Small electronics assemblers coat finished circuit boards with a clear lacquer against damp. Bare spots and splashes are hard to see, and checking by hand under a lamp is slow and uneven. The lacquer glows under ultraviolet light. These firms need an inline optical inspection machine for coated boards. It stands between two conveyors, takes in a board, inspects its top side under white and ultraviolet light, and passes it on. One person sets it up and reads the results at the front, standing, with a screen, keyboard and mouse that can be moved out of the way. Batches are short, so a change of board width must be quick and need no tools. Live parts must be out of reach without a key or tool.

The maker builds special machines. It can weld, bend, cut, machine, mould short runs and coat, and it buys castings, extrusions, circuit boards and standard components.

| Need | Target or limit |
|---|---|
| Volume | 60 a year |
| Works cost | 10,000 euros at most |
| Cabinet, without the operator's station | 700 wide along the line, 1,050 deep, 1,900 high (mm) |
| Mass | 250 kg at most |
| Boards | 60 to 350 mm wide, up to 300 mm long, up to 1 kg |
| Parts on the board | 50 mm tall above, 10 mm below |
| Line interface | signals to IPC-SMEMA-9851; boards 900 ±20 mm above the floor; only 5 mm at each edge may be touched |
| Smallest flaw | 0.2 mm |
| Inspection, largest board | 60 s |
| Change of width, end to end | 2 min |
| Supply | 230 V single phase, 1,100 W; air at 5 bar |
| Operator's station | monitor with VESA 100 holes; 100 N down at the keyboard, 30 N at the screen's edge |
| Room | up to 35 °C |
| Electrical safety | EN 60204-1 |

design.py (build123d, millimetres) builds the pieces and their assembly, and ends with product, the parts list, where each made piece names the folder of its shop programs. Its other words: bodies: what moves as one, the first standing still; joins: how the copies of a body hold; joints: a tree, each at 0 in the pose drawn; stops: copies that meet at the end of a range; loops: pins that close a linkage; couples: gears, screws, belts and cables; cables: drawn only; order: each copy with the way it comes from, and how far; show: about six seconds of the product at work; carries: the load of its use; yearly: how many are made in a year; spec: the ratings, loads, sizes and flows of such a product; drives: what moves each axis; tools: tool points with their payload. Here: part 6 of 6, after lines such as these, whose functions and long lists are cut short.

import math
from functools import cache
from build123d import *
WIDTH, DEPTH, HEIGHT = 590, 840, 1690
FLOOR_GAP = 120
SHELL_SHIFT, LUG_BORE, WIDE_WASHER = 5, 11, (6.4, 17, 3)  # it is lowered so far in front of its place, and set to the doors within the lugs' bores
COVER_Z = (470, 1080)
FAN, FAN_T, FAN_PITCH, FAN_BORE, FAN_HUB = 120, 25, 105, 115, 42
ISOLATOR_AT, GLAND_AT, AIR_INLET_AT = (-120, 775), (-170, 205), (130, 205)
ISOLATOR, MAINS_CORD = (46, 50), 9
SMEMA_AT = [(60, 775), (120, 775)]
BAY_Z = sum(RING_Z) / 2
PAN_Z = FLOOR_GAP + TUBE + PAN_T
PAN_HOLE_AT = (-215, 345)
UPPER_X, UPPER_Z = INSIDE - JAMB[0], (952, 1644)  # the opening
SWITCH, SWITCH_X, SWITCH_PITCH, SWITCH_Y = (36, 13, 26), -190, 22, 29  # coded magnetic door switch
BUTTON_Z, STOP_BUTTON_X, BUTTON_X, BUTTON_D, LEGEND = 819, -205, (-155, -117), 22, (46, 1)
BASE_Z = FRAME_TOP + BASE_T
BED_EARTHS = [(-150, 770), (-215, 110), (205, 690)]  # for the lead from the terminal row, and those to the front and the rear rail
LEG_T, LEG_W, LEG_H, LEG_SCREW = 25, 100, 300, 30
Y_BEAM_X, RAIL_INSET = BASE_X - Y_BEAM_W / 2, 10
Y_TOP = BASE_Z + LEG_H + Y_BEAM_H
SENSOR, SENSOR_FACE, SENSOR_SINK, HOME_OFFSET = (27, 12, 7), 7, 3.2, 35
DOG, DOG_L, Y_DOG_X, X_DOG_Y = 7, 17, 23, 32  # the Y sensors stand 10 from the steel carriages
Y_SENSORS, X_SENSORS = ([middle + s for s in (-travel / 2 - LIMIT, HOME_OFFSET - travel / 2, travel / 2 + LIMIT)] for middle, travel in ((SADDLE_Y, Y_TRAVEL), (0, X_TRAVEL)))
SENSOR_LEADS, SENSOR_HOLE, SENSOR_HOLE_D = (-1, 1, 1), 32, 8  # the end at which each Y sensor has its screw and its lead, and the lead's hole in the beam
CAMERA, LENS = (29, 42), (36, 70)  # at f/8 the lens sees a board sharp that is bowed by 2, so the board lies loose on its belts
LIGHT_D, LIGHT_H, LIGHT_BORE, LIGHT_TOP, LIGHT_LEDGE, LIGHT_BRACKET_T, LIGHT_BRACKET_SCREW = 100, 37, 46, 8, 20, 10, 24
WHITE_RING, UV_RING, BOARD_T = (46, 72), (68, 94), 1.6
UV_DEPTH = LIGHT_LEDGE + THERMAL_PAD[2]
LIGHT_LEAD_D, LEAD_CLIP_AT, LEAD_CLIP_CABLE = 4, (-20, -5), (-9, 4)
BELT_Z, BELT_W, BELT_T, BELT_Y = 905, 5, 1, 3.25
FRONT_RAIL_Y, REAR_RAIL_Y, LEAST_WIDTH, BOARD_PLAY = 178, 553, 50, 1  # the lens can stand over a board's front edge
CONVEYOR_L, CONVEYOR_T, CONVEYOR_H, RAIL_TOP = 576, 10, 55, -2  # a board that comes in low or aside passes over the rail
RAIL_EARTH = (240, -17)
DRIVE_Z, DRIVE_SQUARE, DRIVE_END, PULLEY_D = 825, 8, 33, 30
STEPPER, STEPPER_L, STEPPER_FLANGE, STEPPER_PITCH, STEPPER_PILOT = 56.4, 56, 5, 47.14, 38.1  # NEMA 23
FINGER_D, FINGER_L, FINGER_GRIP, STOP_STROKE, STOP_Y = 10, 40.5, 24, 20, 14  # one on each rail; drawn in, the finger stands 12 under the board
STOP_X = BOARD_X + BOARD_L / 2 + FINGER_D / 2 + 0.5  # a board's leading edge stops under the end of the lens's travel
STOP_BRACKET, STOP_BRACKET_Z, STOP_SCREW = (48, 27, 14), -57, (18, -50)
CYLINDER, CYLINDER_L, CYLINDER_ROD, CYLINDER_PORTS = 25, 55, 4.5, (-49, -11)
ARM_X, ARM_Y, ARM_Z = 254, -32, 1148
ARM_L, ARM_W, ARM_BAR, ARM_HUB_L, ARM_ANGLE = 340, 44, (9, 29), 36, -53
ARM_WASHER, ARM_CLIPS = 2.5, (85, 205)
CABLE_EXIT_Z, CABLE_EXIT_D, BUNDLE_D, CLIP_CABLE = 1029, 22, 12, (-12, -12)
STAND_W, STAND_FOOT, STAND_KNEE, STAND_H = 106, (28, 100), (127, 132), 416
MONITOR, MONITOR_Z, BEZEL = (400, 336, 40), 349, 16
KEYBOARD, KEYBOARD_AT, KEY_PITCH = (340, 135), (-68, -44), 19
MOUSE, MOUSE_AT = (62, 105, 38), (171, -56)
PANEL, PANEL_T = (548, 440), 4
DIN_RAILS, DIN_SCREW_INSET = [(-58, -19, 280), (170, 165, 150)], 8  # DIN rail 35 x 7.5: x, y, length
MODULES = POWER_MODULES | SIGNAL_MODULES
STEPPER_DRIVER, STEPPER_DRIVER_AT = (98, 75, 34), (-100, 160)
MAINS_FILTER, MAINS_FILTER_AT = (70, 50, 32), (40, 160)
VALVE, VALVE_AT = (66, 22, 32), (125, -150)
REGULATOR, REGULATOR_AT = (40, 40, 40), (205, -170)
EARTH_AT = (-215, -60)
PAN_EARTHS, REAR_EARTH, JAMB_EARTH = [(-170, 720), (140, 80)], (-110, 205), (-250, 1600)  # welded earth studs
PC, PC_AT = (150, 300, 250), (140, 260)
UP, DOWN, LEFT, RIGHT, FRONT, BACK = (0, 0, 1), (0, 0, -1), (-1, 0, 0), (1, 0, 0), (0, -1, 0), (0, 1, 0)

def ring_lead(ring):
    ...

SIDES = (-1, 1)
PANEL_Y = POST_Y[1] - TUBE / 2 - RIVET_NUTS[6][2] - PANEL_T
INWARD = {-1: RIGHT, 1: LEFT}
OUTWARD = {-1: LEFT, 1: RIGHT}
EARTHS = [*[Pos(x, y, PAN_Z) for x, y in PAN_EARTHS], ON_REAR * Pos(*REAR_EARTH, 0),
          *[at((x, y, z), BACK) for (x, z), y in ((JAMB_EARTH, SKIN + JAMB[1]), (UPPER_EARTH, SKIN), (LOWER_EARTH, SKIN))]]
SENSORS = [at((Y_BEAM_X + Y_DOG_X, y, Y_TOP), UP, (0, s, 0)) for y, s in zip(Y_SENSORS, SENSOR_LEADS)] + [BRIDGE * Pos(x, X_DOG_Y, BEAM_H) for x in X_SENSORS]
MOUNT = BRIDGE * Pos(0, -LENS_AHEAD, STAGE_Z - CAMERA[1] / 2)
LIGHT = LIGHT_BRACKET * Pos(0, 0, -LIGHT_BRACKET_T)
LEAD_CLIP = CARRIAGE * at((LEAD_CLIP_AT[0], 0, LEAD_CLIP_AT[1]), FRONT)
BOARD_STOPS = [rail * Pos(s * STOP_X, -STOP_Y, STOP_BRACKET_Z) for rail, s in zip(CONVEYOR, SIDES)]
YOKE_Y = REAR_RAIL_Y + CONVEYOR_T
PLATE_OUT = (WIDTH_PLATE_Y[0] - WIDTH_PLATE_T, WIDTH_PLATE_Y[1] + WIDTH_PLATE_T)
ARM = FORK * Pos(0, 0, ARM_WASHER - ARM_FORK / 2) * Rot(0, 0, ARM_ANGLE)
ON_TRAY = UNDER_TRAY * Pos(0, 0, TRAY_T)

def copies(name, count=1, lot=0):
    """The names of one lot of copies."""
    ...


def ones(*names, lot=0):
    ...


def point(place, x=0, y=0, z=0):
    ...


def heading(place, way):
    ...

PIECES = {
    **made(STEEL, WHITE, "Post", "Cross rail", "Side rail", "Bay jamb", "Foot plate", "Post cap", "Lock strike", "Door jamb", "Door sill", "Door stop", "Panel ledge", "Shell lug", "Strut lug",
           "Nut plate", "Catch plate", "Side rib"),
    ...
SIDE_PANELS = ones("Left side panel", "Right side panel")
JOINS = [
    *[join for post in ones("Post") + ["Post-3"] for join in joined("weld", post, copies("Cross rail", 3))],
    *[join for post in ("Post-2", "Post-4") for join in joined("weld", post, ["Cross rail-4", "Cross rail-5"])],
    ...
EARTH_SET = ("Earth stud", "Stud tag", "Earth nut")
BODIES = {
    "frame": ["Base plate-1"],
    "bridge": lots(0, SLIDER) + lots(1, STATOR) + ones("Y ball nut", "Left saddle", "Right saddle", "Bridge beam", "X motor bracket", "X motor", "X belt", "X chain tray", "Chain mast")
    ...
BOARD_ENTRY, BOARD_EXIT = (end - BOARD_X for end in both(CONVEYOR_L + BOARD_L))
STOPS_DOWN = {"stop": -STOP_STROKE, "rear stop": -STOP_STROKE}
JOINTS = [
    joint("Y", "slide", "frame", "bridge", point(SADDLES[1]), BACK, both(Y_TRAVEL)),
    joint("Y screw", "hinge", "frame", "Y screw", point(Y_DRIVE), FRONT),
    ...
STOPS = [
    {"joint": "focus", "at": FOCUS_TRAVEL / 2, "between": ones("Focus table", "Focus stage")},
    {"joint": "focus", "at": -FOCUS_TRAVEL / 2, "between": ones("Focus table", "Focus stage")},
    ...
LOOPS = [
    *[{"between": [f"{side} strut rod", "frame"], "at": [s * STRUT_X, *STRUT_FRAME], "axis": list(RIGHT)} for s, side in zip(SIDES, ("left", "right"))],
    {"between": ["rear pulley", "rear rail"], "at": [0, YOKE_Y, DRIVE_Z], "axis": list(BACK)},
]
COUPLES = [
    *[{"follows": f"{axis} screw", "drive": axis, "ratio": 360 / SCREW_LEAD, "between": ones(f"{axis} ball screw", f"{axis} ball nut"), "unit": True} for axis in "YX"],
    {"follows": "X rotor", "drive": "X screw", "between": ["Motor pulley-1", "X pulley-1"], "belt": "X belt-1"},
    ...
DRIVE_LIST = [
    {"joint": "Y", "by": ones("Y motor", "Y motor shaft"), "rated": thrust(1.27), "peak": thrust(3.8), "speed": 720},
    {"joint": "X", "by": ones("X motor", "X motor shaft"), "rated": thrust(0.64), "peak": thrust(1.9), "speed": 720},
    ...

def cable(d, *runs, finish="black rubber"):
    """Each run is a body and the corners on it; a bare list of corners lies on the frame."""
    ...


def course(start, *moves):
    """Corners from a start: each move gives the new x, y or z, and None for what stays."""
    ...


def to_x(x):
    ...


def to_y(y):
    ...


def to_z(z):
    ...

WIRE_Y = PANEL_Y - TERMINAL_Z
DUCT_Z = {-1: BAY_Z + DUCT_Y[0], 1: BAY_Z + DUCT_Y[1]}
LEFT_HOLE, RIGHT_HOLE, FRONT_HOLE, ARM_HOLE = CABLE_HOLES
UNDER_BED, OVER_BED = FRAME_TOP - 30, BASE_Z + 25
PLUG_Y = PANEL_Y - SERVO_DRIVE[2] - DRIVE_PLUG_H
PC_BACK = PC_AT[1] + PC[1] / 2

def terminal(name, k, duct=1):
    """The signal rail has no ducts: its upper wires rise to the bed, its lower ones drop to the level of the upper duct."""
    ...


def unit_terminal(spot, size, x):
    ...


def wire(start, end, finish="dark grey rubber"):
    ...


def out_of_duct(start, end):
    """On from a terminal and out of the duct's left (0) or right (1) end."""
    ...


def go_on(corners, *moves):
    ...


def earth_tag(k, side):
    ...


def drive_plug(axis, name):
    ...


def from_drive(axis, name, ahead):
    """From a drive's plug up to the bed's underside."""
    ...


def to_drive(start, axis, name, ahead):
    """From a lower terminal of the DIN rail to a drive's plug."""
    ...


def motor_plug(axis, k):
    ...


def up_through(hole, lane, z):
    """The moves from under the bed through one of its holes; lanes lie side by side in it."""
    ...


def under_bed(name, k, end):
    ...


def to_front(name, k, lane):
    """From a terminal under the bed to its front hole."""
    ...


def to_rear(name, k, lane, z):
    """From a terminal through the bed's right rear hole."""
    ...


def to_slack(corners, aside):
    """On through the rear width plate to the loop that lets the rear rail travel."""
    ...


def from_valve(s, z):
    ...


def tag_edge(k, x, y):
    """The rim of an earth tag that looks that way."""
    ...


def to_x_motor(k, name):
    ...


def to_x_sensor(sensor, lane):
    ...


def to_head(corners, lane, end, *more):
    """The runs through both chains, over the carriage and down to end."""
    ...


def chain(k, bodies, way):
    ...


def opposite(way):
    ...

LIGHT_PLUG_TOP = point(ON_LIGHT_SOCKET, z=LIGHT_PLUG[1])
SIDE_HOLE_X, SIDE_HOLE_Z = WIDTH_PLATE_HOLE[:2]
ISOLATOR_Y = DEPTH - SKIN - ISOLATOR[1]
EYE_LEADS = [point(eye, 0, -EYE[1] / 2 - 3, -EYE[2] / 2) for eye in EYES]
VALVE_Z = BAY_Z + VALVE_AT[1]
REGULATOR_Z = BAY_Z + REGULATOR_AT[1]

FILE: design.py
# Supply rails and what hangs on them:
#   230 V, 10 A: cord, gland, isolator, terminal row, breaker, filter. From the filter: the contactor, the 24 V supply and the PC (1.1 A), which feeds the monitor.
#   230 V behind the contactor: the Y servo drive (2.8 A rated, 8.4 A peak at the motor) and the X servo drive (1.6 A, 4.8 A); motor cables 0.75 mm2, one encoder cable each.
#   24 V, 5 A, from the power supply: safety relay 0.1 A, both drives' logic 0.8 A, I/O module and SMEMA relays 0.3 A, light controller 0.2 A, two fans 0.3 A, nine sensors 0.1 A, two buttons.
#   24 V behind the safety relay's instant contacts: the drives' quick-stop inputs, the stepper driver (1.5 A; 2.8 A a phase), the air valve's output (0.1 A) and the ultraviolet channel (0.8 A).
#   Behind its delayed contacts, 0.2 s later: both safe-torque-off channels of each drive, and the contactor's coil, whose mirror contact closes the relay's feedback loop.
#   The emergency stop and the door switch open both channels of the safety relay: the drives brake the gantry from 720 mm/s within 0.04 s and 20 mm, then lose torque and mains.
#   The left button resets the relay, the right one starts the cycle. Both axes are level and need no brake. Each axis's limit and home sensors go straight to its drive.
#   The PC is the master of both servo drives and the I/O module: three board sensors, start button, relay's state, step and direction, valve, two strobe lines, SMEMA relays.
#   The light controller drives each ring on its own channel at constant current (white 60 mA, ultraviolet 350 mA in flashes) and triggers the camera, which is fed over its data cable.
#   Earth, 2.5 mm2, from the terminal row to the panel, the frame, the shell and the bed, and on to each door and conveyor rail; the motors' cables and the PC's cord carry their own.
#   Air, 5 bar: inlet, regulator, 5/2 valve, both ports of both stop cylinders.
# The devices in the bay are finger-safe (IP20), and lie behind the keyed lower door and the screwed covers. The bay cover is an insulator and takes no earth lead.
CABLES = [
    # mains
    cable(MAINS_CORD, course((GLAND_AT[0], DEPTH + 70, FLOOR_GAP), to_z(GLAND_AT[1]), to_y(790), to_z(480), (ISOLATOR_AT[0], DEPTH - 13, 590), to_z(ISOLATOR_AT[1] - ISOLATOR[0] / 2))),
    cable(8, course((ISOLATOR_AT[0], ISOLATOR_Y, ISOLATOR_AT[1]), to_y(LEFT_HOLE[1]), to_x(LEFT_HOLE[0]), to_z(DUCT_Z[1] - 18), (-176, WIRE_Y, 428), to_z(terminal("Terminal row", 0)[0][2]))),
    wire(terminal("Terminal row", 3, -1), terminal("Breaker", 0, -1)),
    wire(terminal("Breaker", 0), unit_terminal(MAINS_FILTER_AT, MAINS_FILTER, -25)),
    wire(unit_terminal(MAINS_FILTER_AT, MAINS_FILTER, 20), terminal("Contactor", 0)),
    wire(unit_terminal(MAINS_FILTER_AT, MAINS_FILTER, 8), terminal("Power supply", 0)),
    wire(unit_terminal(MAINS_FILTER_AT, MAINS_FILTER, -5), terminal("Terminal row", 7)),
    cable(2.5, course(terminal("Terminal row", 0, -1)[0], to_z(BAY_Z + EARTH_AT[1] - 16), to_x(EARTH_AT[0] + 22), (EARTH_AT[0] + 4.5, PANEL_Y - 1.5, BAY_Z + EARTH_AT[1] - 2)), finish="green rubber"),
    cable(2.5, course(terminal("Terminal row", 1, -1)[0], to_z(318), to_x(-205), (None, 715, 260), to_z(PAN_Z + 1.5), earth_tag(0, -1)), finish="green rubber"),
    cable(2.5, course(terminal("Terminal row", 2, -1)[0], to_z(312), to_x(-198), to_z(PAN_Z + 7), to_y(825), (REAR_EARTH[0] - 30, None, REAR_EARTH[1]), earth_tag(2, -1)), finish="green rubber"),
    cable(2.5, [earth_tag(3, 1), point(EARTHS[3], 25, 0, 6), point(EARTHS[3], 45, 0, 35)], ("upper door", [point(EARTHS[4], -25, 0, 40), point(EARTHS[4], -22, 0, 6), earth_tag(4, -1)]), finish="green rubber"),
    cable(2.5, [earth_tag(1, 1), point(EARTHS[1], 35, 0, 15), point(EARTHS[1], 60, -10, 60)], ("lower door", [point(EARTHS[5], 30, -10, 30), point(EARTHS[5], 25, 0, 5), earth_tag(5, 1)]), finish="green rubber"),
    cable(2.5, go_on(under_bed("Terminal row", 2, 0), *up_through(LEFT_HOLE, 6, BASE_Z + 25), (BED_EARTHS[0][0] - 20, BED_EARTHS[0][1], BASE_Z + 1.5), tag_edge(1, -1, 0)), finish="green rubber"),
    cable(2.5, course(tag_edge(2, -1, 0), to_x(-RAIL_EARTH[0]), to_z(800), (None, PLATE_OUT[0] - 6, 860), (None, None, 872), tag_edge(4, 0, 1)), finish="green rubber"),
    cable(2.5, to_slack(course(tag_edge(3, 1, 0), to_x(BED_EARTHS[2][0] + 18), to_z(SIDE_HOLE_Z)), 0), ("rear rail", course(tag_edge(5, 0, 1), (None, YOKE_Y + 5, BELT_Z - CONVEYOR_H),
                                                                                                                           to_z(DRIVE_Z - 30), to_y(YOKE_Y - 20))[::-1]), finish="green rubber"),
    *[cable(4, to_drive(terminal("Contactor", k, -1), axis, "mains", 30)) for k, axis in enumerate("XY")],
    cable(6, go_on(terminal("Terminal row", 5, -1)[:1], to_z(325), to_x(-225), (-232, 700, 260), (None, 660, PAN_Z + 4), (-120, 640, None), (100, 520, None), (None, 470, 215), to_y(PC_BACK))),
    # 24 V and signals on the panel
    wire(terminal("Power supply", 0, -1), terminal("Safety relay", 0, -1), "blue rubber"),
    wire(terminal("Power supply", 1, -1), terminal("Light controller", 1, -1), "blue rubber"),
    wire(terminal("Power supply", 4), terminal("IO module", 0, -1), "blue rubber"),
    wire(terminal("Safety relay", 7, -1), terminal("Light controller", 0, -1), "blue rubber"),
    wire(terminal("Safety relay", 4), terminal("Contactor", 3), "blue rubber"),  # coil
    wire(terminal("Safety relay", 3), terminal("Contactor", 4), "blue rubber"),  # feedback
    wire(terminal("Safety relay", 5), unit_terminal(STEPPER_DRIVER_AT, STEPPER_DRIVER, 25), "blue rubber"),
    wire(terminal("Power supply", 5), unit_terminal(STEPPER_DRIVER_AT, STEPPER_DRIVER, 12), "blue rubber"),  # 0 V
    wire(terminal("Safety relay", 7), terminal("IO module", 2, -1), "blue rubber"),
    *[cable(4, to_drive(terminal("Safety relay", k + 1, -1), axis, "STO", 38)) for k, axis in enumerate("XY")],
    *[cable(3, to_drive(terminal("Safety relay", k + 4, -1), axis, "I/O", 46)) for k, axis in enumerate("XY")],  # logic supply and quick stop
    wire(terminal("IO module", 4, -1), unit_terminal(STEPPER_DRIVER_AT, STEPPER_DRIVER, -25)),
    wire(terminal("IO module", 7, -1), terminal("Light controller", 5)),
    wire(terminal("IO module", 13, -1), terminal("SMEMA relays", 1, -1)),
    cable(2.5, go_on(terminal("IO module", 9, -1), to_x(92), to_z(DUCT_Z[-1] + 8), to_x(VALVE_AT[0] - 12), to_z(VALVE_Z + VALVE[1] / 2))),
    cable(5, course((drive_plug("X", "EtherCAT")[0], PC_BACK, drive_plug("X", "EtherCAT")[2]), to_y(PLUG_Y))),
    cable(5, course(drive_plug("X", "EtherCAT"), to_y(PLUG_Y - 25), to_x(drive_plug("Y", "EtherCAT")[0]), to_y(PLUG_Y))),
    cable(5, course(drive_plug("Y", "EtherCAT"), to_y(PLUG_Y - 22), to_x(235), to_z(BAY_Z + DIN_RAILS[1][1] - 12), to_x(175), to_y(PANEL_Y - MODULES["IO module"][3]))),
    cable(5, course((PC_AT[0] - PC[0] / 2, 330, 200), to_x(20), (-60, 345, PAN_Z + 3), (-165, 400, None), (-240, 365, None), (-280, 290, None), (-260, 180, None), (-160, 200, None),
                   (-175, 290, 200), (*PAN_HOLE_AT, None), to_z(FLOOR_GAP))),  # network lead
    # Y axis
    *[cable(6, go_on(from_drive("Y", name, 55 - 25 * k), *up_through(ARM_HOLE, 4 - k, 1210), (*motor_plug("Y", k)[:2], None), motor_plug("Y", k))) for k, name in enumerate(("encoder", "motor"))],
    *[cable(3, go_on(from_drive("Y", "I/O", 15), *up_through(RIGHT_HOLE, 6, BASE_Z + LEG_H - 10), to_x(Y_BEAM_X - 3), to_y(y + s * SENSOR_HOLE), to_x(Y_BEAM_X + Y_DOG_X), to_z(Y_TOP + 4),
                     to_y(y + s * SENSOR[0] / 2))) for y, s in zip(Y_SENSORS, SENSOR_LEADS)],
    # to the bridge and the head
    chain(0, ("frame", "bridge"), BACK),
    chain(2, ("bridge", "carriage"), RIGHT),
    *[cable(6, *to_x_motor(k, name)) for k, name in enumerate(("encoder", "motor"))],
    cable(5, *to_head(course((PC_AT[0] - 50, PC_BACK, 390), to_y(PC_BACK + 60), to_z(UNDER_BED)), 2, point(MOUNT, z=CAMERA[1] + 70)),
          ("camera", course(point(MOUNT, z=CAMERA[1] + 10), point(MOUNT, z=CAMERA[1])))),
    cable(3, *to_head(under_bed("Light controller", 0, 0), 4, point(MOUNT, 8, 0, CAMERA[1] + 70)), ("camera", course(point(MOUNT, 8, 0, CAMERA[1] + 10), point(MOUNT, 8, 0, CAMERA[1])))),  # trigger
    cable(LIGHT_LEAD_D, *to_head(under_bed("Light controller", 2, 0), 3, point(LEAD_CLIP, LEAD_CLIP_CABLE[0], -14, LEAD_CLIP_CABLE[1]), (*LIGHT_PLUG_TOP[:2], LIGHT_PLUG_TOP[2] + 12), LIGHT_PLUG_TOP)),
    *[cable(3, ("carriage", course(point(LIGHT, *ring_lead(ring), 2), point(LIGHT, *ring_lead(ring), -z)))) for ring, z in ((WHITE_RING, LIGHT_TOP), (UV_RING, UV_DEPTH))],  # the socket's own leads
    *[cable(3, *to_x_sensor(sensor, lane)) for lane, sensor in enumerate(SENSORS[3:], 5)],
    # conveyor
    cable(6, go_on(course((STEPPER_DRIVER_AT[0], PANEL_Y - STEPPER_DRIVER[2], BAY_Z + STEPPER_DRIVER_AT[1]), to_y(680), to_z(UNDER_BED - 10)), *up_through(FRONT_HOLE, 0, DRIVE_Z), to_x(-STEPPER / 2))),
    cable(3, go_on(to_rear("IO module", 0, 3, SIDE_HOLE_Z + 5), to_x(SIDE_HOLE_X), to_y(EYE_LEADS[2][1]), to_x(EYE_LEADS[2][0] + 22), to_z(DRIVE_Z - 10), (EYE_LEADS[2][0], None, DRIVE_Z + 20), EYE_LEADS[2])),
    *[cable(3, to_slack(to_rear("IO module", 5 + 2 * s, 3, SIDE_HOLE_Z), -5 * s),
            ("rear rail", course(lead, to_z(lead[2] - 26), to_y(YOKE_Y + 14), to_z(BELT_Z - 12), to_x(SIDE_HOLE_X + 4), to_z(DRIVE_Z - 25), to_y(YOKE_Y - 20))[::-1])) for s, lead in zip(SIDES, EYE_LEADS)],
    cable(6, course((AIR_INLET_AT[0], DEPTH + 50, AIR_INLET_AT[1]), to_y(WIRE_Y - 6), to_x(AIR_INLET_AT[0] + 25), (REGULATOR_AT[0] - 26, None, REGULATOR_Z - 14), to_x(REGULATOR_AT[0] - REGULATOR[0] / 2)), finish="blue plastic"),
    cable(6, course((REGULATOR_AT[0], WIRE_Y, REGULATOR_Z + REGULATOR[1] / 2), to_z(VALVE_Z + 40), to_x(VALVE_AT[0] + 20), to_z(VALVE_Z + VALVE[1] / 2)), finish="blue plastic"),
    *[cable(4, go_on(from_valve(s, SIDE_HOLE_Z - 5), to_x(SIDE_HOLE_X + 3 * s), to_y(FRONT_RAIL_Y + STOP_Y), to_x(STOP_X - 30), to_z(BELT_Z + STOP_BRACKET_Z + port), to_x(STOP_X - CYLINDER / 2)),
            finish="blue plastic") for s, port in zip(SIDES, CYLINDER_PORTS)],
    *[cable(4, to_slack(from_valve(s, SIDE_HOLE_Z + 6), 4 * s), ("rear rail", course(point(BOARD_STOPS[1], CYLINDER / 2, 0, port), to_x(STOP_X + 42 + 4 * s), to_y(REAR_RAIL_Y - 32))[::-1]),
            finish="blue plastic") for s, port in zip(SIDES, CYLINDER_PORTS)],
    # controls, fans and neighbours
    cable(4, go_on(to_front("Safety relay", 0, 2), to_x(STOP_BUTTON_X), to_z(BUTTON_Z), to_y(42 - LEGEND[1]))),
    cable(3, go_on(to_front("Safety relay", 1, 3), to_x(SWITCH_X), to_z(UPPER_Z[0] + SWITCH[2] / 2), to_y(SWITCH_Y + SWITCH[1] / 2))),
    *[cable(3, go_on(to_front(name, k, lane), to_x(x), to_z(BUTTON_Z), to_y(32))) for name, k, lane, x in zip(("Safety relay", "IO module"), (2, 10), (4, 5), BUTTON_X)],
    cable(3, go_on(out_of_duct(terminal("Power supply", 2), 0), to_z(BAY_Z + PANEL[1] / 2 + 7), to_y(DEPTH - FAN_T / 2), to_x(-FAN), to_z(COVER_Z[0]), to_x(-FAN / 2))),
    cable(3, go_on(out_of_duct(terminal("Power supply", 3), 0), to_y(690), to_z(UNDER_BED), *up_through(LEFT_HOLE, 4, COVER_Z[1]), to_y(DEPTH - FAN_T / 2), to_x(-FAN / 2))),
    *[cable(4, go_on(to_rear("SMEMA relays", 4 * k, 1, z + 30), (x, 780, None), to_z(z), to_y(DEPTH - 14))) for k, (x, z) in enumerate(SMEMA_AT)],
    # video, USB and supply of the monitor in one sleeve; keyboard and mouse plug into the monitor
    cable(BUNDLE_D, course((PC_AT[0], 200, PAN_Z + PC[2]), to_z(520), (*ARM_HOLE, 620), to_z(BASE_Z + 40), (ARM_X, 32, 850), to_z(CABLE_EXIT_Z), to_y(-8)),
          ("arm", [point(ARM * Pos(0, 0, ARM_BAR[0]), x, *CLIP_CABLE) for x in (ARM_CLIPS[0] - 10, ARM_CLIPS[1] + 10)]),
          ("tray", [point(ON_TRAY, *p) for p in ((-30, 60, -45), (-20, 125, -45), (-20, 140, 60), (-20, 175, 190), (-85, 175, MONITOR_Z - 80), (-85, STAND_KNEE[0], MONITOR_Z - 80))])),
    *[cable(3, ("tray", [point(ON_TRAY, *p) for p in (*start, (s * 56, 32, 2), (s * 56, 60, 2), (s * 56, 78, 16), (s * 20, 82, 20), (s * 20, 138, 125), (s * 20, 138, 230), (s * 80, 145, 260), (s * 80, STAND_KNEE[0], 260))]))
      for s, start in ((-1, [(-56, KEYBOARD_AT[1] + KEYBOARD[1] / 2, 4)]), (1, [(MOUSE_AT[0], MOUSE_AT[1] + MOUSE[1] / 2 - 1, 8), (MOUSE_AT[0] - 10, 28, 2), (75, 28, 2)]))],
]


def put(names, way=None, travel=60, **more):
    return {"put": [names] if isinstance(names, str) else names, **({"from": list(way), "travel": travel} if way else {}), **more}


def group(name, steps, way=None, travel=60, **more):
    return [{"group": name, "steps": steps}, put(f"@{name}", way, travel, **more)]


def bearing(name, number, way, travel=40):
    return put([f"{name}-{number}", f"{name} ring-{number}"], way, travel)


def belt_steps(name, pulleys, belt, way):
    """An endless toothed belt is laid round its two pulleys, and the three go on together."""
    return group(name, [put(pulleys), put(belt, in_place="wound")], way)


def drive_steps(k, axis, out):
    """A ball screw is built on the bench and set on its beam; out points from the fixed bearing to the far end.
    Bracket, support and housing float on their screws, and each is tightened with the nut run up to it, so that the rails line them up."""
    back = opposite(out)
    screw = [put(ones(f"{axis} ball screw", f"{axis} ball nut")), put(ones("Nut housing", lot=k), out, 340), put(copies("Ball nut screw", 4, k), back, 30),
             bearing("Floating bearing", k + 1, out), put(ones("Screw circlip", lot=k), out, 10)]
    steps = [put(f"{axis} motor bracket-1"), bearing("Fixed bearing", 2 * k + 2, back, 90), bearing("Fixed bearing", 2 * k + 1, back, 90),
             put(ones("Bearing clamp", lot=k), back if k else UP), put(copies("Bearing clamp screw", 4, k), out, 30), put(f"Buffer-{2 * k + 1}", out, 30), *group(f"{axis} spindle", screw, out, 80),
             put(ones("Nut spacer", lot=k), back, 90), put(ones("Bearing nut", lot=k), back, 90), *([] if k else [put("Servo coupling-1", back, 90)]), put(ones("End support", lot=k), out),
             put(f"Buffer-{2 * k + 2}", back, 20)]
    return [*group(f"{axis} drive", steps, UP, 100), put(copies(f"{axis} bracket screw", 4) + copies("Support screw", 2, k), UP, 170), put(copies("Housing screw", 2, k), UP, 70),
            put(copies("Axis sensor", 3, k), UP, 20), put(copies("Axis sensor screw", 3, k), UP, 20)]


def stop_steps(k, inward):
    steps = [put(ones("Stop bracket", lot=k)), put(ones("Stop cylinder", "Stop rod", lot=k), DOWN), put(copies("Cylinder screw", 4, k), UP), put(ones("Stop finger", lot=k), UP, 30),
             put(ones("Finger screw", lot=k), UP, 50)]
    return [*group(f"board stop {k + 1}", steps, inward, 30), put(copies("Stop bracket screw", 2, k), inward)]


def tag_steps(k, way):
    """The screw's bare thread makes the contact."""
    return [put(ones(name, lot=k), way, 20) for name in ("Earth tag", "Earth screw")]

def pivot_steps(n, tip, path):
    return group(f"pivot {n}", [put(f"Pivot screw-{n}"), put(f"Pivot bush-{n}", tip, 30)], path=path)


def rail_steps(k, inward):
    """A conveyor rail with its idlers."""
    steps = [put(ones("Conveyor rail", lot=k)), put(ones("Belt strip", lot=k), inward, 20), put(copies("Strip screw", 4, k), inward, 20),
             put(copies("End guard", 2, k), inward, 20), put(copies("Guard screw", 4, k), inward, 20), put(ones("Edge guide", lot=k), UP, 20), put(copies("Guide screw", 4, k), UP, 20),
             put(ones("Tensioner nut", lot=k), opposite(inward), 20), put(copies("Idler shim", 5, k), inward, 20)]
    for n in range(5 * k + 1, 5 * k + 6):
        steps += group(f"idler wheel {n}", [put(f"Idler-{n}"), bearing("Idler bearing", n, inward, 20)], inward, 20)
    eyes = ["Board sensor-3"] if k == 0 else copies("Board sensor", 2)
    return steps + [*tag_steps(k + 4, opposite(inward)), put(copies("Idler screw", 5, k), inward, 30), put(eyes, inward, 20),
                    put(copies("Board sensor screw", 6)[4:] if k == 0 else copies("Board sensor screw", 4), inward, 30)]


def plate_steps(k, inward):
    return [put(ones("Width plate", lot=k)), bearing("Width bearing", 2 * k + 1, inward), bearing("Width bearing", 2 * k + 2, inward)]


def chain_end_steps(k):
    return [put(ones("Chain end", lot=k), UP, 20), put(copies("Chain end screw", 2, k), UP, 30), *([put(copies("Chain end nut", 2, k), DOWN, 15)] if k < 3 else [])]


def earth_steps(k, way):
    """The studs are masked in coating, so that their tags lie on bare metal."""
    return [put(ones(name, lot=k), way, 20) for name in EARTH_SET[1:]]


def strut_steps(k, s):
    strut = [put(ones("Gas spring", "Gas spring rod", lot=k)), put(f"Strut bush-{k + 1}", INWARD[s], 20), put(f"Strut bush-{k + 3}", OUTWARD[s], 20)]
    return [*group(f"strut {k + 1}", strut, BACK, 30), put(f"Strut screw-{k + 1}", OUTWARD[s], 40), put(f"Strut nut-{k + 1}", INWARD[s], 20)]


def cover_steps(k):
    steps = [put(ones("Rear cover", lot=k)), put(ones("Fan", "Fan rotor", lot=k), FRONT, 30), put(ones("Fan filter", lot=k), BACK, 20), put(ones("Fan guard", lot=k), FRONT, 20),
             put(copies("Fan screw", 4, k), BACK), put(copies("Fan nut", 4, k), FRONT, 20)]
    return [*group(f"rear cover {k + 1}", steps, BACK), put(copies("Rear cover screw", 6, k), BACK, 20)]


BED_STEPS = [
    put("Base plate-1"), put(copies("Leg dowel", 4) + copies("Plate dowel", 2) + copies("Bed bushing", 4), UP, 30), *[step for k in (1, 2, 3) for step in tag_steps(k, UP)],
    put(copies("Riser leg", 4), UP, 20), put(copies("Leg screw", 8), DOWN, 40),
    *group("conveyor", [
        *plate_steps(0, BACK), bearing("Shaft bearing", 1, FRONT), *group("front rail", rail_steps(0, BACK), BACK, 30), put(copies("Conveyor rail screw", 6), BACK, 30), *stop_steps(0, BACK),
        put(copies("Guide shaft", 2), BACK, 30), put(copies("Guide shaft screw", 2), FRONT, 40), put(copies("Stop collar", 2), BACK, 440), put(copies("Collar screw", 2), UP, 30),
        put("Drive shaft-1", BACK), put("Drive pulley-1", BACK, 480), put("Drive pulley screw-1", UP, 12), put("Conveyor belt-1", in_place="wound"),
        *group("moving rail", [
            put("Nut yoke-1"), put(ones("Pulley bearing", "Pulley bearing ring"), FRONT, 20), put("Bearing cover-2", FRONT, 20), put(copies("Bearing cover screw", 4, 1), FRONT, 20),
            put("Drive pulley-2", FRONT, 40), put("Pulley circlip-1", BACK, 20),
            *[put(ones("Lead screw", "Lead nut", lot=k), FRONT, 100) for k in range(2)], put(copies("Lead nut screw", 8), FRONT, 30),
            *group("rear rail", rail_steps(1, FRONT), UP, 80), put(["Conveyor rail screw-7", "Conveyor rail screw-10"], FRONT, 30),
            put(copies("Rail block", 2), BACK), put([f"Conveyor rail screw-{n}" for n in (8, 9, 11, 12)], FRONT, 30),
            put(copies("Ball bush", 2), FRONT, 50), put(copies("Ball bush screw", 8), FRONT, 30), *stop_steps(1, FRONT), put("Conveyor belt-2", in_place="wound")], BACK, 560),
        *group("rear plate", plate_steps(1, FRONT), BACK, 30), put(copies("Guide shaft screw", 2, 1), BACK, 40),
        bearing("Shaft bearing", 2, BACK), put("Shaft cap-1", BACK, 20), put(copies("Shaft cap screw", 4), BACK, 30),
        *belt_steps("link drive", copies("Timing pulley", 2), "Link belt-1", FRONT), put(copies("Timing pulley screw", 2), RIGHT, 12),
        *group("tensioner", [put("Roller screw-1"), put(ones("Tension roller", "Roller sleeve"), BACK), put("Roller spacer-1", BACK), put("Roller washer-1", BACK)], FRONT),
        put("Roller washer-2", BACK, 20), put("Roller nut-1", BACK, 20), put("Timing pulley-3", FRONT, 40), put("Timing pulley screw-3", RIGHT, 12),
        put("Stepper mount-1", FRONT, 40), put("Stepper coupling-1", FRONT, 40), put(ones("Stepper", "Stepper shaft"), FRONT, 30), put(copies("Stepper screw", 4), FRONT, 70),
        put(copies("Stepper coupling screw", 2), UP, 40)], UP, 320),
    put(copies("Width plate screw", 8), DOWN, 40),
    *group("handwheel bearing", [put("Handwheel block-1"), bearing("Width bearing", 5, BACK, 60), put("Bearing spacer-1", BACK), bearing("Width bearing", 6, BACK),
                                 put("Bearing cover-1", BACK, 20), put(copies("Bearing cover screw", 4), BACK, 20), put("Handwheel shaft-1", FRONT, 104),
                                 put("Handwheel circlip-1", BACK, 54), put("Timing pulley-4", BACK, 30), put("Timing pulley screw-4", RIGHT, 12), put("Handwheel key-1", RIGHT, 10)], UP, 200),
    # The loose block is pushed towards the lead screw to take its belt, and drawn back to tension it.
    put("Hand belt-1", in_place="wound"), put(copies("Handwheel block washer", 2), DOWN, 20), put(copies("Handwheel block screw", 2), DOWN, 40),
]
UPPER_DOOR_STEPS = [
    put("Upper door-1"), put(copies("Window stud", 10) + ["Earth stud-5"], BACK, 30), put(copies("Strut lug", 2) + copies("Catch plate", 2), BACK, 30),
    *earth_steps(4, BACK), put("Window-1", BACK, 50), put("Window frame-1", BACK, 50),
    put(copies("Window nut", 10), BACK, 30), *group("handle", [put("Handle bar-1"), put("Handle end-1", LEFT, 30), put("Handle end-2", RIGHT, 30)], FRONT, 20),
    *[put(ones(name, lot=k), OUTWARD[s], 30) for k, s in enumerate(SIDES) for name in ("Handle washer", "Handle nut")],
    put(copies("Handle screw", 2), BACK, 30), put("Door magnet-1", BACK, 30), put(copies("Door magnet screw", 2), DOWN, 20),
    *[step for k, s in enumerate(SIDES) for step in strut_steps(k, s)],
]
THROUGH_BAY = [[0, 300, 0], [-200, 0, 0]]
ORDER = [
    # frame
    put("Post-1"), put(copies("Cross rail", 3), RIGHT), put("Post-3", RIGHT), put(copies("Side rail", 4), BACK), put(["Post-2", "Post-4"], BACK),
    put(["Cross rail-4", "Cross rail-5"], BACK, 80), put(copies("Bay jamb", 2), LEFT),
    put(copies("Bay lug", 8), LEFT, 20),  # one template holds all eight for welding
    *group("floor", [put("Floor pan-1"), put(copies("Pan nut", 4), DOWN, 20), put(copies("Earth stud", 2), UP, 20)], path=[[0, 0, 30], [600, 0, 0]]),
    put("Lock strike-1", FRONT), put(copies("Post cap", 4), UP, 20), put(copies("Foot plate", 4), DOWN, 30),
    put(copies("Post nut", 4), FRONT, 20), put("Door nut-5", UP, 20), put("Door nut-6", DOWN, 20), *earth_steps(0, UP), *earth_steps(1, UP),
    *[step for k in range(4) for step in group(f"foot {k + 1}", [put(ones("Foot", "Foot pad", lot=k)), put(ones("Foot nut", lot=k), UP, 80)], DOWN)],
    *group("lower door", [put("Lower door-1"), put("Earth stud-6", BACK, 30), *earth_steps(5, BACK)], FRONT),
    *[step for n, tip, rise in ((3, DOWN, 40), (4, UP, -40)) for step in pivot_steps(n, tip, [[0, 0, rise], [0, 300, 0], [200, 0, 0]])],
    *group("electrics", [
        put("Electrical panel-1"), put(ones("DIN rail", "Signal rail"), FRONT, 20), put(copies("DIN rail screw", 4), FRONT, 20), *[put(f"{name}-1", RIGHT, 280) for name in MODULES],
        put(copies("Duct", 2), FRONT, 140), put(copies("Duct screw", 4), FRONT), put(copies("Duct lid", 2), FRONT, 20),
        put(ones("X servo drive", "Y servo drive", "Stepper driver", "Mains filter", "Air valve", "Air regulator"), FRONT, 160), put(copies("Unit screw", 12), FRONT, 160),
        put("Panel grommet-1", FRONT, 20), *tag_steps(0, FRONT)], path=[[0, -20, 0], [600, 0, 0]]),
    *[put(copies("Panel screw", 2, k), path=[[0, -40, 0], [100 * s, 0, 0]]) for k, s in enumerate(SIDES)],
    put("Pan grommet-1", UP, 20), put("Computer-1", UP, 560), put(copies("Computer screw", 4), UP, 270),
    # bed with the conveyor; it lies on the caps' masked tops, and is levelled there with shim foil, which is left out
    *group("bed", BED_STEPS, UP), put(copies("Base screw", 4), UP, 50),
    # gantry
    *group("left beam", [put("Left Y beam-1"), put(copies("Leg dowel", 2, 2), DOWN, 20), put("Chain post-1", UP, 20), put(copies("Chain post screw", 2), DOWN)], UP, 30),
    *group("right beam", [put("Right Y beam-1"), put(copies("Leg dowel", 2, 3), DOWN, 20)], UP, 30), put(copies("Beam screw", 8), UP),
    put(copies("Y rail", 2), UP, 30), put(copies("Y rail screw", 18), UP, 40), put(copies("Y rail carriage", 4), FRONT, 360),
    put(ones("Left saddle", "Right saddle"), UP, 30), put(copies("Saddle screw", 16), UP, 30), put("Sensor dog-1", DOWN, 8.5),
    # The Y motor lies behind the upper door, with room to draw its shaft.
    *drive_steps(0, "Y", BACK), put(ones("Y motor", "Y motor shaft"), FRONT, 32), put(copies("Y motor screw", 4), FRONT, 110), put(copies("Servo coupling screw", 2), UP),
    *group("bridge", [put("Bridge beam-1"), put(copies("X rail", 2), FRONT, 30), put(copies("X rail screw", 16), FRONT, 40), put(copies("X rail carriage", 4), LEFT, 360),
                      put(ones("X chain tray", "Chain mast"), BACK, 30), put(copies("X tray screw", 3) + copies("Mast screw", 2), BACK, 30), *chain_end_steps(1), *chain_end_steps(2)], UP, 100),
    put(copies("Bridge screw", 4), UP, 130), put("Carriage plate-1", FRONT, 30), put(copies("Carriage screw", 8), FRONT, 30),
    *group("shelf", [put("Carriage shelf-1"), put("Sensor dog-2", DOWN, 20), *chain_end_steps(3)], UP, 40), put(copies("Shelf screw", 4), UP, 40),
    *drive_steps(1, "X", LEFT), put(ones("X motor", "X motor shaft"), LEFT), put(copies("X motor screw", 4), LEFT, 100),
    *belt_steps("X belt drive", ones("X pulley", "Motor pulley"), "X belt-1", RIGHT), put("X pulley screw-1", FRONT, 12), put("X pulley screw-2", UP, 12),
    put(copies("X motor washer", 4), RIGHT, 30), put(copies("X motor nut", 4), RIGHT, 30),
    *group("Y tray", [put("Y chain tray-1"), *chain_end_steps(0)], path=[[0, 0, 10], [-60, 0, 0]]), put(copies("Y tray screw", 4), UP, 30),
    # head
    *group("light", [put("Light housing-1"), put("White ring-1", DOWN), put("Thermal pad-1", DOWN), put("UV ring-1", DOWN), put(copies("Ring screw", 6), DOWN),
                     *group("light top", [put("Light bracket-1"), put("Light socket-1", UP, 20), put("Light socket nut-1", DOWN, 20)], UP, 20), put(copies("Light housing screw", 4), UP, 30)], FRONT, 100),
    put(copies("Light bracket screw", 2), DOWN, 30), put("Light plug-1", UP, 20), put(ones("Lead clip"), FRONT, 20), put("Lead clip screw-1", FRONT, 20),
    put(ones("Focus stage", "Focus table"), FRONT, 30), put(copies("Stage screw", 2), FRONT, 30),
    *group("camera", [put("Camera-1"), put("Camera adapter-1", BACK, 20), put(copies("Camera screw", 4), BACK, 30), put("Lens-1", DOWN, 20), put("UV filter-1", DOWN, 20)], FRONT),
    put(copies("Adapter screw", 4), FRONT), *[put(names, OUTWARD[s], 40) for k, s in enumerate(SIDES) for names in (ones("Camera cover", lot=k), copies("Camera cover screw", 2, k))],
    # shell
    *group("shell", [
        put("Hood-1"), put("Door jamb-1", DOWN, 760), put("Earth stud-4", BACK, 20), *group("right jamb", [put("Door jamb-2"), put("Nut plate-1", DOWN, 300)], DOWN, 760),
        put("Door sill-1", BACK), put(copies("Door stop", 3), BACK),
        *[step for k, s in enumerate(SIDES) for step in group(f"side wall {k + 1}", [put(SIDE_PANELS[k]), put(f"Side rib-{k + 1}", INWARD[s], 20)], OUTWARD[s], 30)], put("Front panel-1", FRONT, 20),
        *group("rear wall", [put("Rear panel-1"), put(copies("Clinch nut", 12), FRONT, 20), put("Earth stud-3", FRONT, 20)], BACK, 20),
        put(copies("Panel ledge", 2), BACK, 20), put(copies("Shell lug", 2), BACK, 20), put(copies("Shell lug", 2, 1), FRONT, 20),
        # welded and coated, it takes its fittings and the upper door
        *[put([f"Door nut-{k + 1}", f"Door nut-{k + 3}", f"Door catch-{k + 1}"], INWARD[s], 20) for k, s in enumerate(SIDES)],
        *[put(copies("Door catch screw", 2, k), INWARD[s], 20) for k, s in enumerate(SIDES)],
        put(copies("Door seal", 3), FRONT, 40), *earth_steps(2, FRONT), *earth_steps(3, BACK), put("Grommet-1", FRONT, 20),
        put("Isolator-1", FRONT, 30), put("Isolator knob-1", BACK, 20), put(copies("SMEMA socket", 2), BACK, 30), put(copies("Socket screw", 8), BACK, 30), put(copies("Socket nut", 8), FRONT, 30),
        put(ones("Gland", "Air inlet"), BACK, 30), put(ones("Gland nut", "Air inlet nut"), FRONT, 30), put("Door switch-1", UP, 20), put(copies("Door switch screw", 2), UP, 40),
        *group("upper door", UPPER_DOOR_STEPS, FRONT, 80),
        *[step for k, s in enumerate(SIDES) for path in [[[-40 * s, 0, 0], [0, 100, 0], [0, 0, -HEIGHT]]] for step in (*pivot_steps(k + 1, OUTWARD[s], path), put(f"Strut screw-{k + 3}", path=path))]],
        path=[[0, -SHELL_SHIFT, 0], [0, 0, 1400]]),
    *[put(copies(name, 2, k), path=path) for k, path in enumerate(([[0, 0, 40], [0, -100, 0]], [[0, 0, 200], [0, 100, 0]])) for name in ("Lug washer", "Lug screw")],
    *group("controls", [put("Control panel-1"), put("Stop legend-1", FRONT, 20), put(ones("Emergency stop", "Emergency stop head"), FRONT), put(copies("Push button", 2), FRONT),
                        put(copies("Button nut", 3), BACK)], FRONT),
    put(copies("Control panel screw", 6), FRONT, 20), put(ones("Handwheel", "Handwheel ring"), FRONT), put("Handwheel screw-1", FRONT, 40),
    put(ones("Lock", "Lock plug"), FRONT, 40), *[put(name, path=THROUGH_BAY) for name in ones("Lock nut", "Lock cam", "Lock cam screw")],
    # The isolator is wired before its cover goes on, through the upper opening in the rear wall.
    put("Isolator cover-1", path=[[0, -60, 0], [0, 0, 250], [0, 200, 0]]), put(copies("Isolator cover screw", 2), BACK, 20), put(copies("Isolator cover nut", 2), FRONT, 15),
    *cover_steps(0), *cover_steps(1),
    # operator station
    put("Arm bracket-1", FRONT, 20), put(copies("Arm bracket screw", 4), FRONT, 70), put("Arm washer-1", FRONT),
    *group("arm", [put("Arm-1"), put("Tray stop pin-1", UP, 20), put(copies("Cable clip", 2), DOWN, 20), put(copies("Cable clip screw", 2), DOWN, 40)], FRONT),
    put("Arm wave washer-1", FRONT), put("Arm pivot-1", UP, 110), put("Arm pivot nut-1", DOWN, 30), put("Tray friction washer-1", UP, 20),
    *group("tray", [put("Tray-1"), put("Tray stud-1", DOWN, 20), put("Monitor post-1", UP, 30), put(copies("Monitor post screw", 4), DOWN, 20)], UP),
    put("Tray wave washer-1", DOWN, 30), put("Tray washer-1", DOWN, 30), put("Tray nut-1", DOWN, 30),
    put(ones("Monitor", "Monitor screen"), UP, 300), put(copies("Monitor screw", 4), heading(ON_TRAY, BACK), 30), put(ones("Keyboard", "Mouse"), UP, 40),
    # what it works on
    *[put(name, path=[[0, 0, 45], [0, -60, 0], [-360, 0, 0]]) for name in copies("Batten", 2)], put("Coated board-1", LEFT, 480),
    # The bay is shut last; its screws go in dry, at 0.8 N m.
    put("Bay cover-1", LEFT, 30), put(copies("Bay cover screw", 8), LEFT, 30),
]


def belt_turn(travel):
    """The drive shaft's angle that carries a board so far."""
    return round(360 * travel / (math.pi * (PULLEY_D + BELT_T)))


SCAN = [(-110, -170), (140, -170), (140, 0), (-110, 0), (-110, 170), (140, 170)]
SHOW = [
    {"move": {"board": -300, "conveyor": belt_turn(-300), "upper door": 85}, "seconds": 0.9},
    {"move": {"board": 0, "conveyor": 0}, "seconds": 0.9},
    {"light": True, "seconds": 0.2},
    {"move": {"X": SCAN[0][0], "Y": SCAN[0][1], "focus": -8}, "seconds": 0.4},
    *[{"move": {"X": x, "Y": y}, "seconds": 0.4} for x, y in SCAN[1:]],
    {"move": {"X": 0, "Y": 0, "focus": 0, **STOPS_DOWN}, "seconds": 0.4},
    {"move": {"board": BOARD_EXIT, "conveyor": belt_turn(BOARD_EXIT)}, "seconds": 1},
    {"move": {"width": -12, "upper door": 0}, "seconds": 1},
]

product = {
    "name": "Inline conformal coating inspection machine",
    "yearly": 60,
    "pieces": PIECES,
    "bodies": BODIES,
    "joins": JOINS,
    "joints": JOINTS,
    "stops": STOPS,
    "loops": LOOPS,
    "couples": COUPLES,
    "drives": DRIVE_LIST,
    "tools": [{"on": "Lens-1", "at": point(MOUNT, z=-LENS[1]), "payload_kg": 1}],
    "cables": CABLES,
    "order": ORDER,
    "show": SHOW,
    "carries": [{"on": copies("Belt strip", 2), "newtons": 10}, {"on": ["Tray-1"], "newtons": 100}],
    "spec": {"grams": 220000, "volts": 230, "watts": 1100, "mates": [["Monitor post-1", "VESA 100"]]},
}
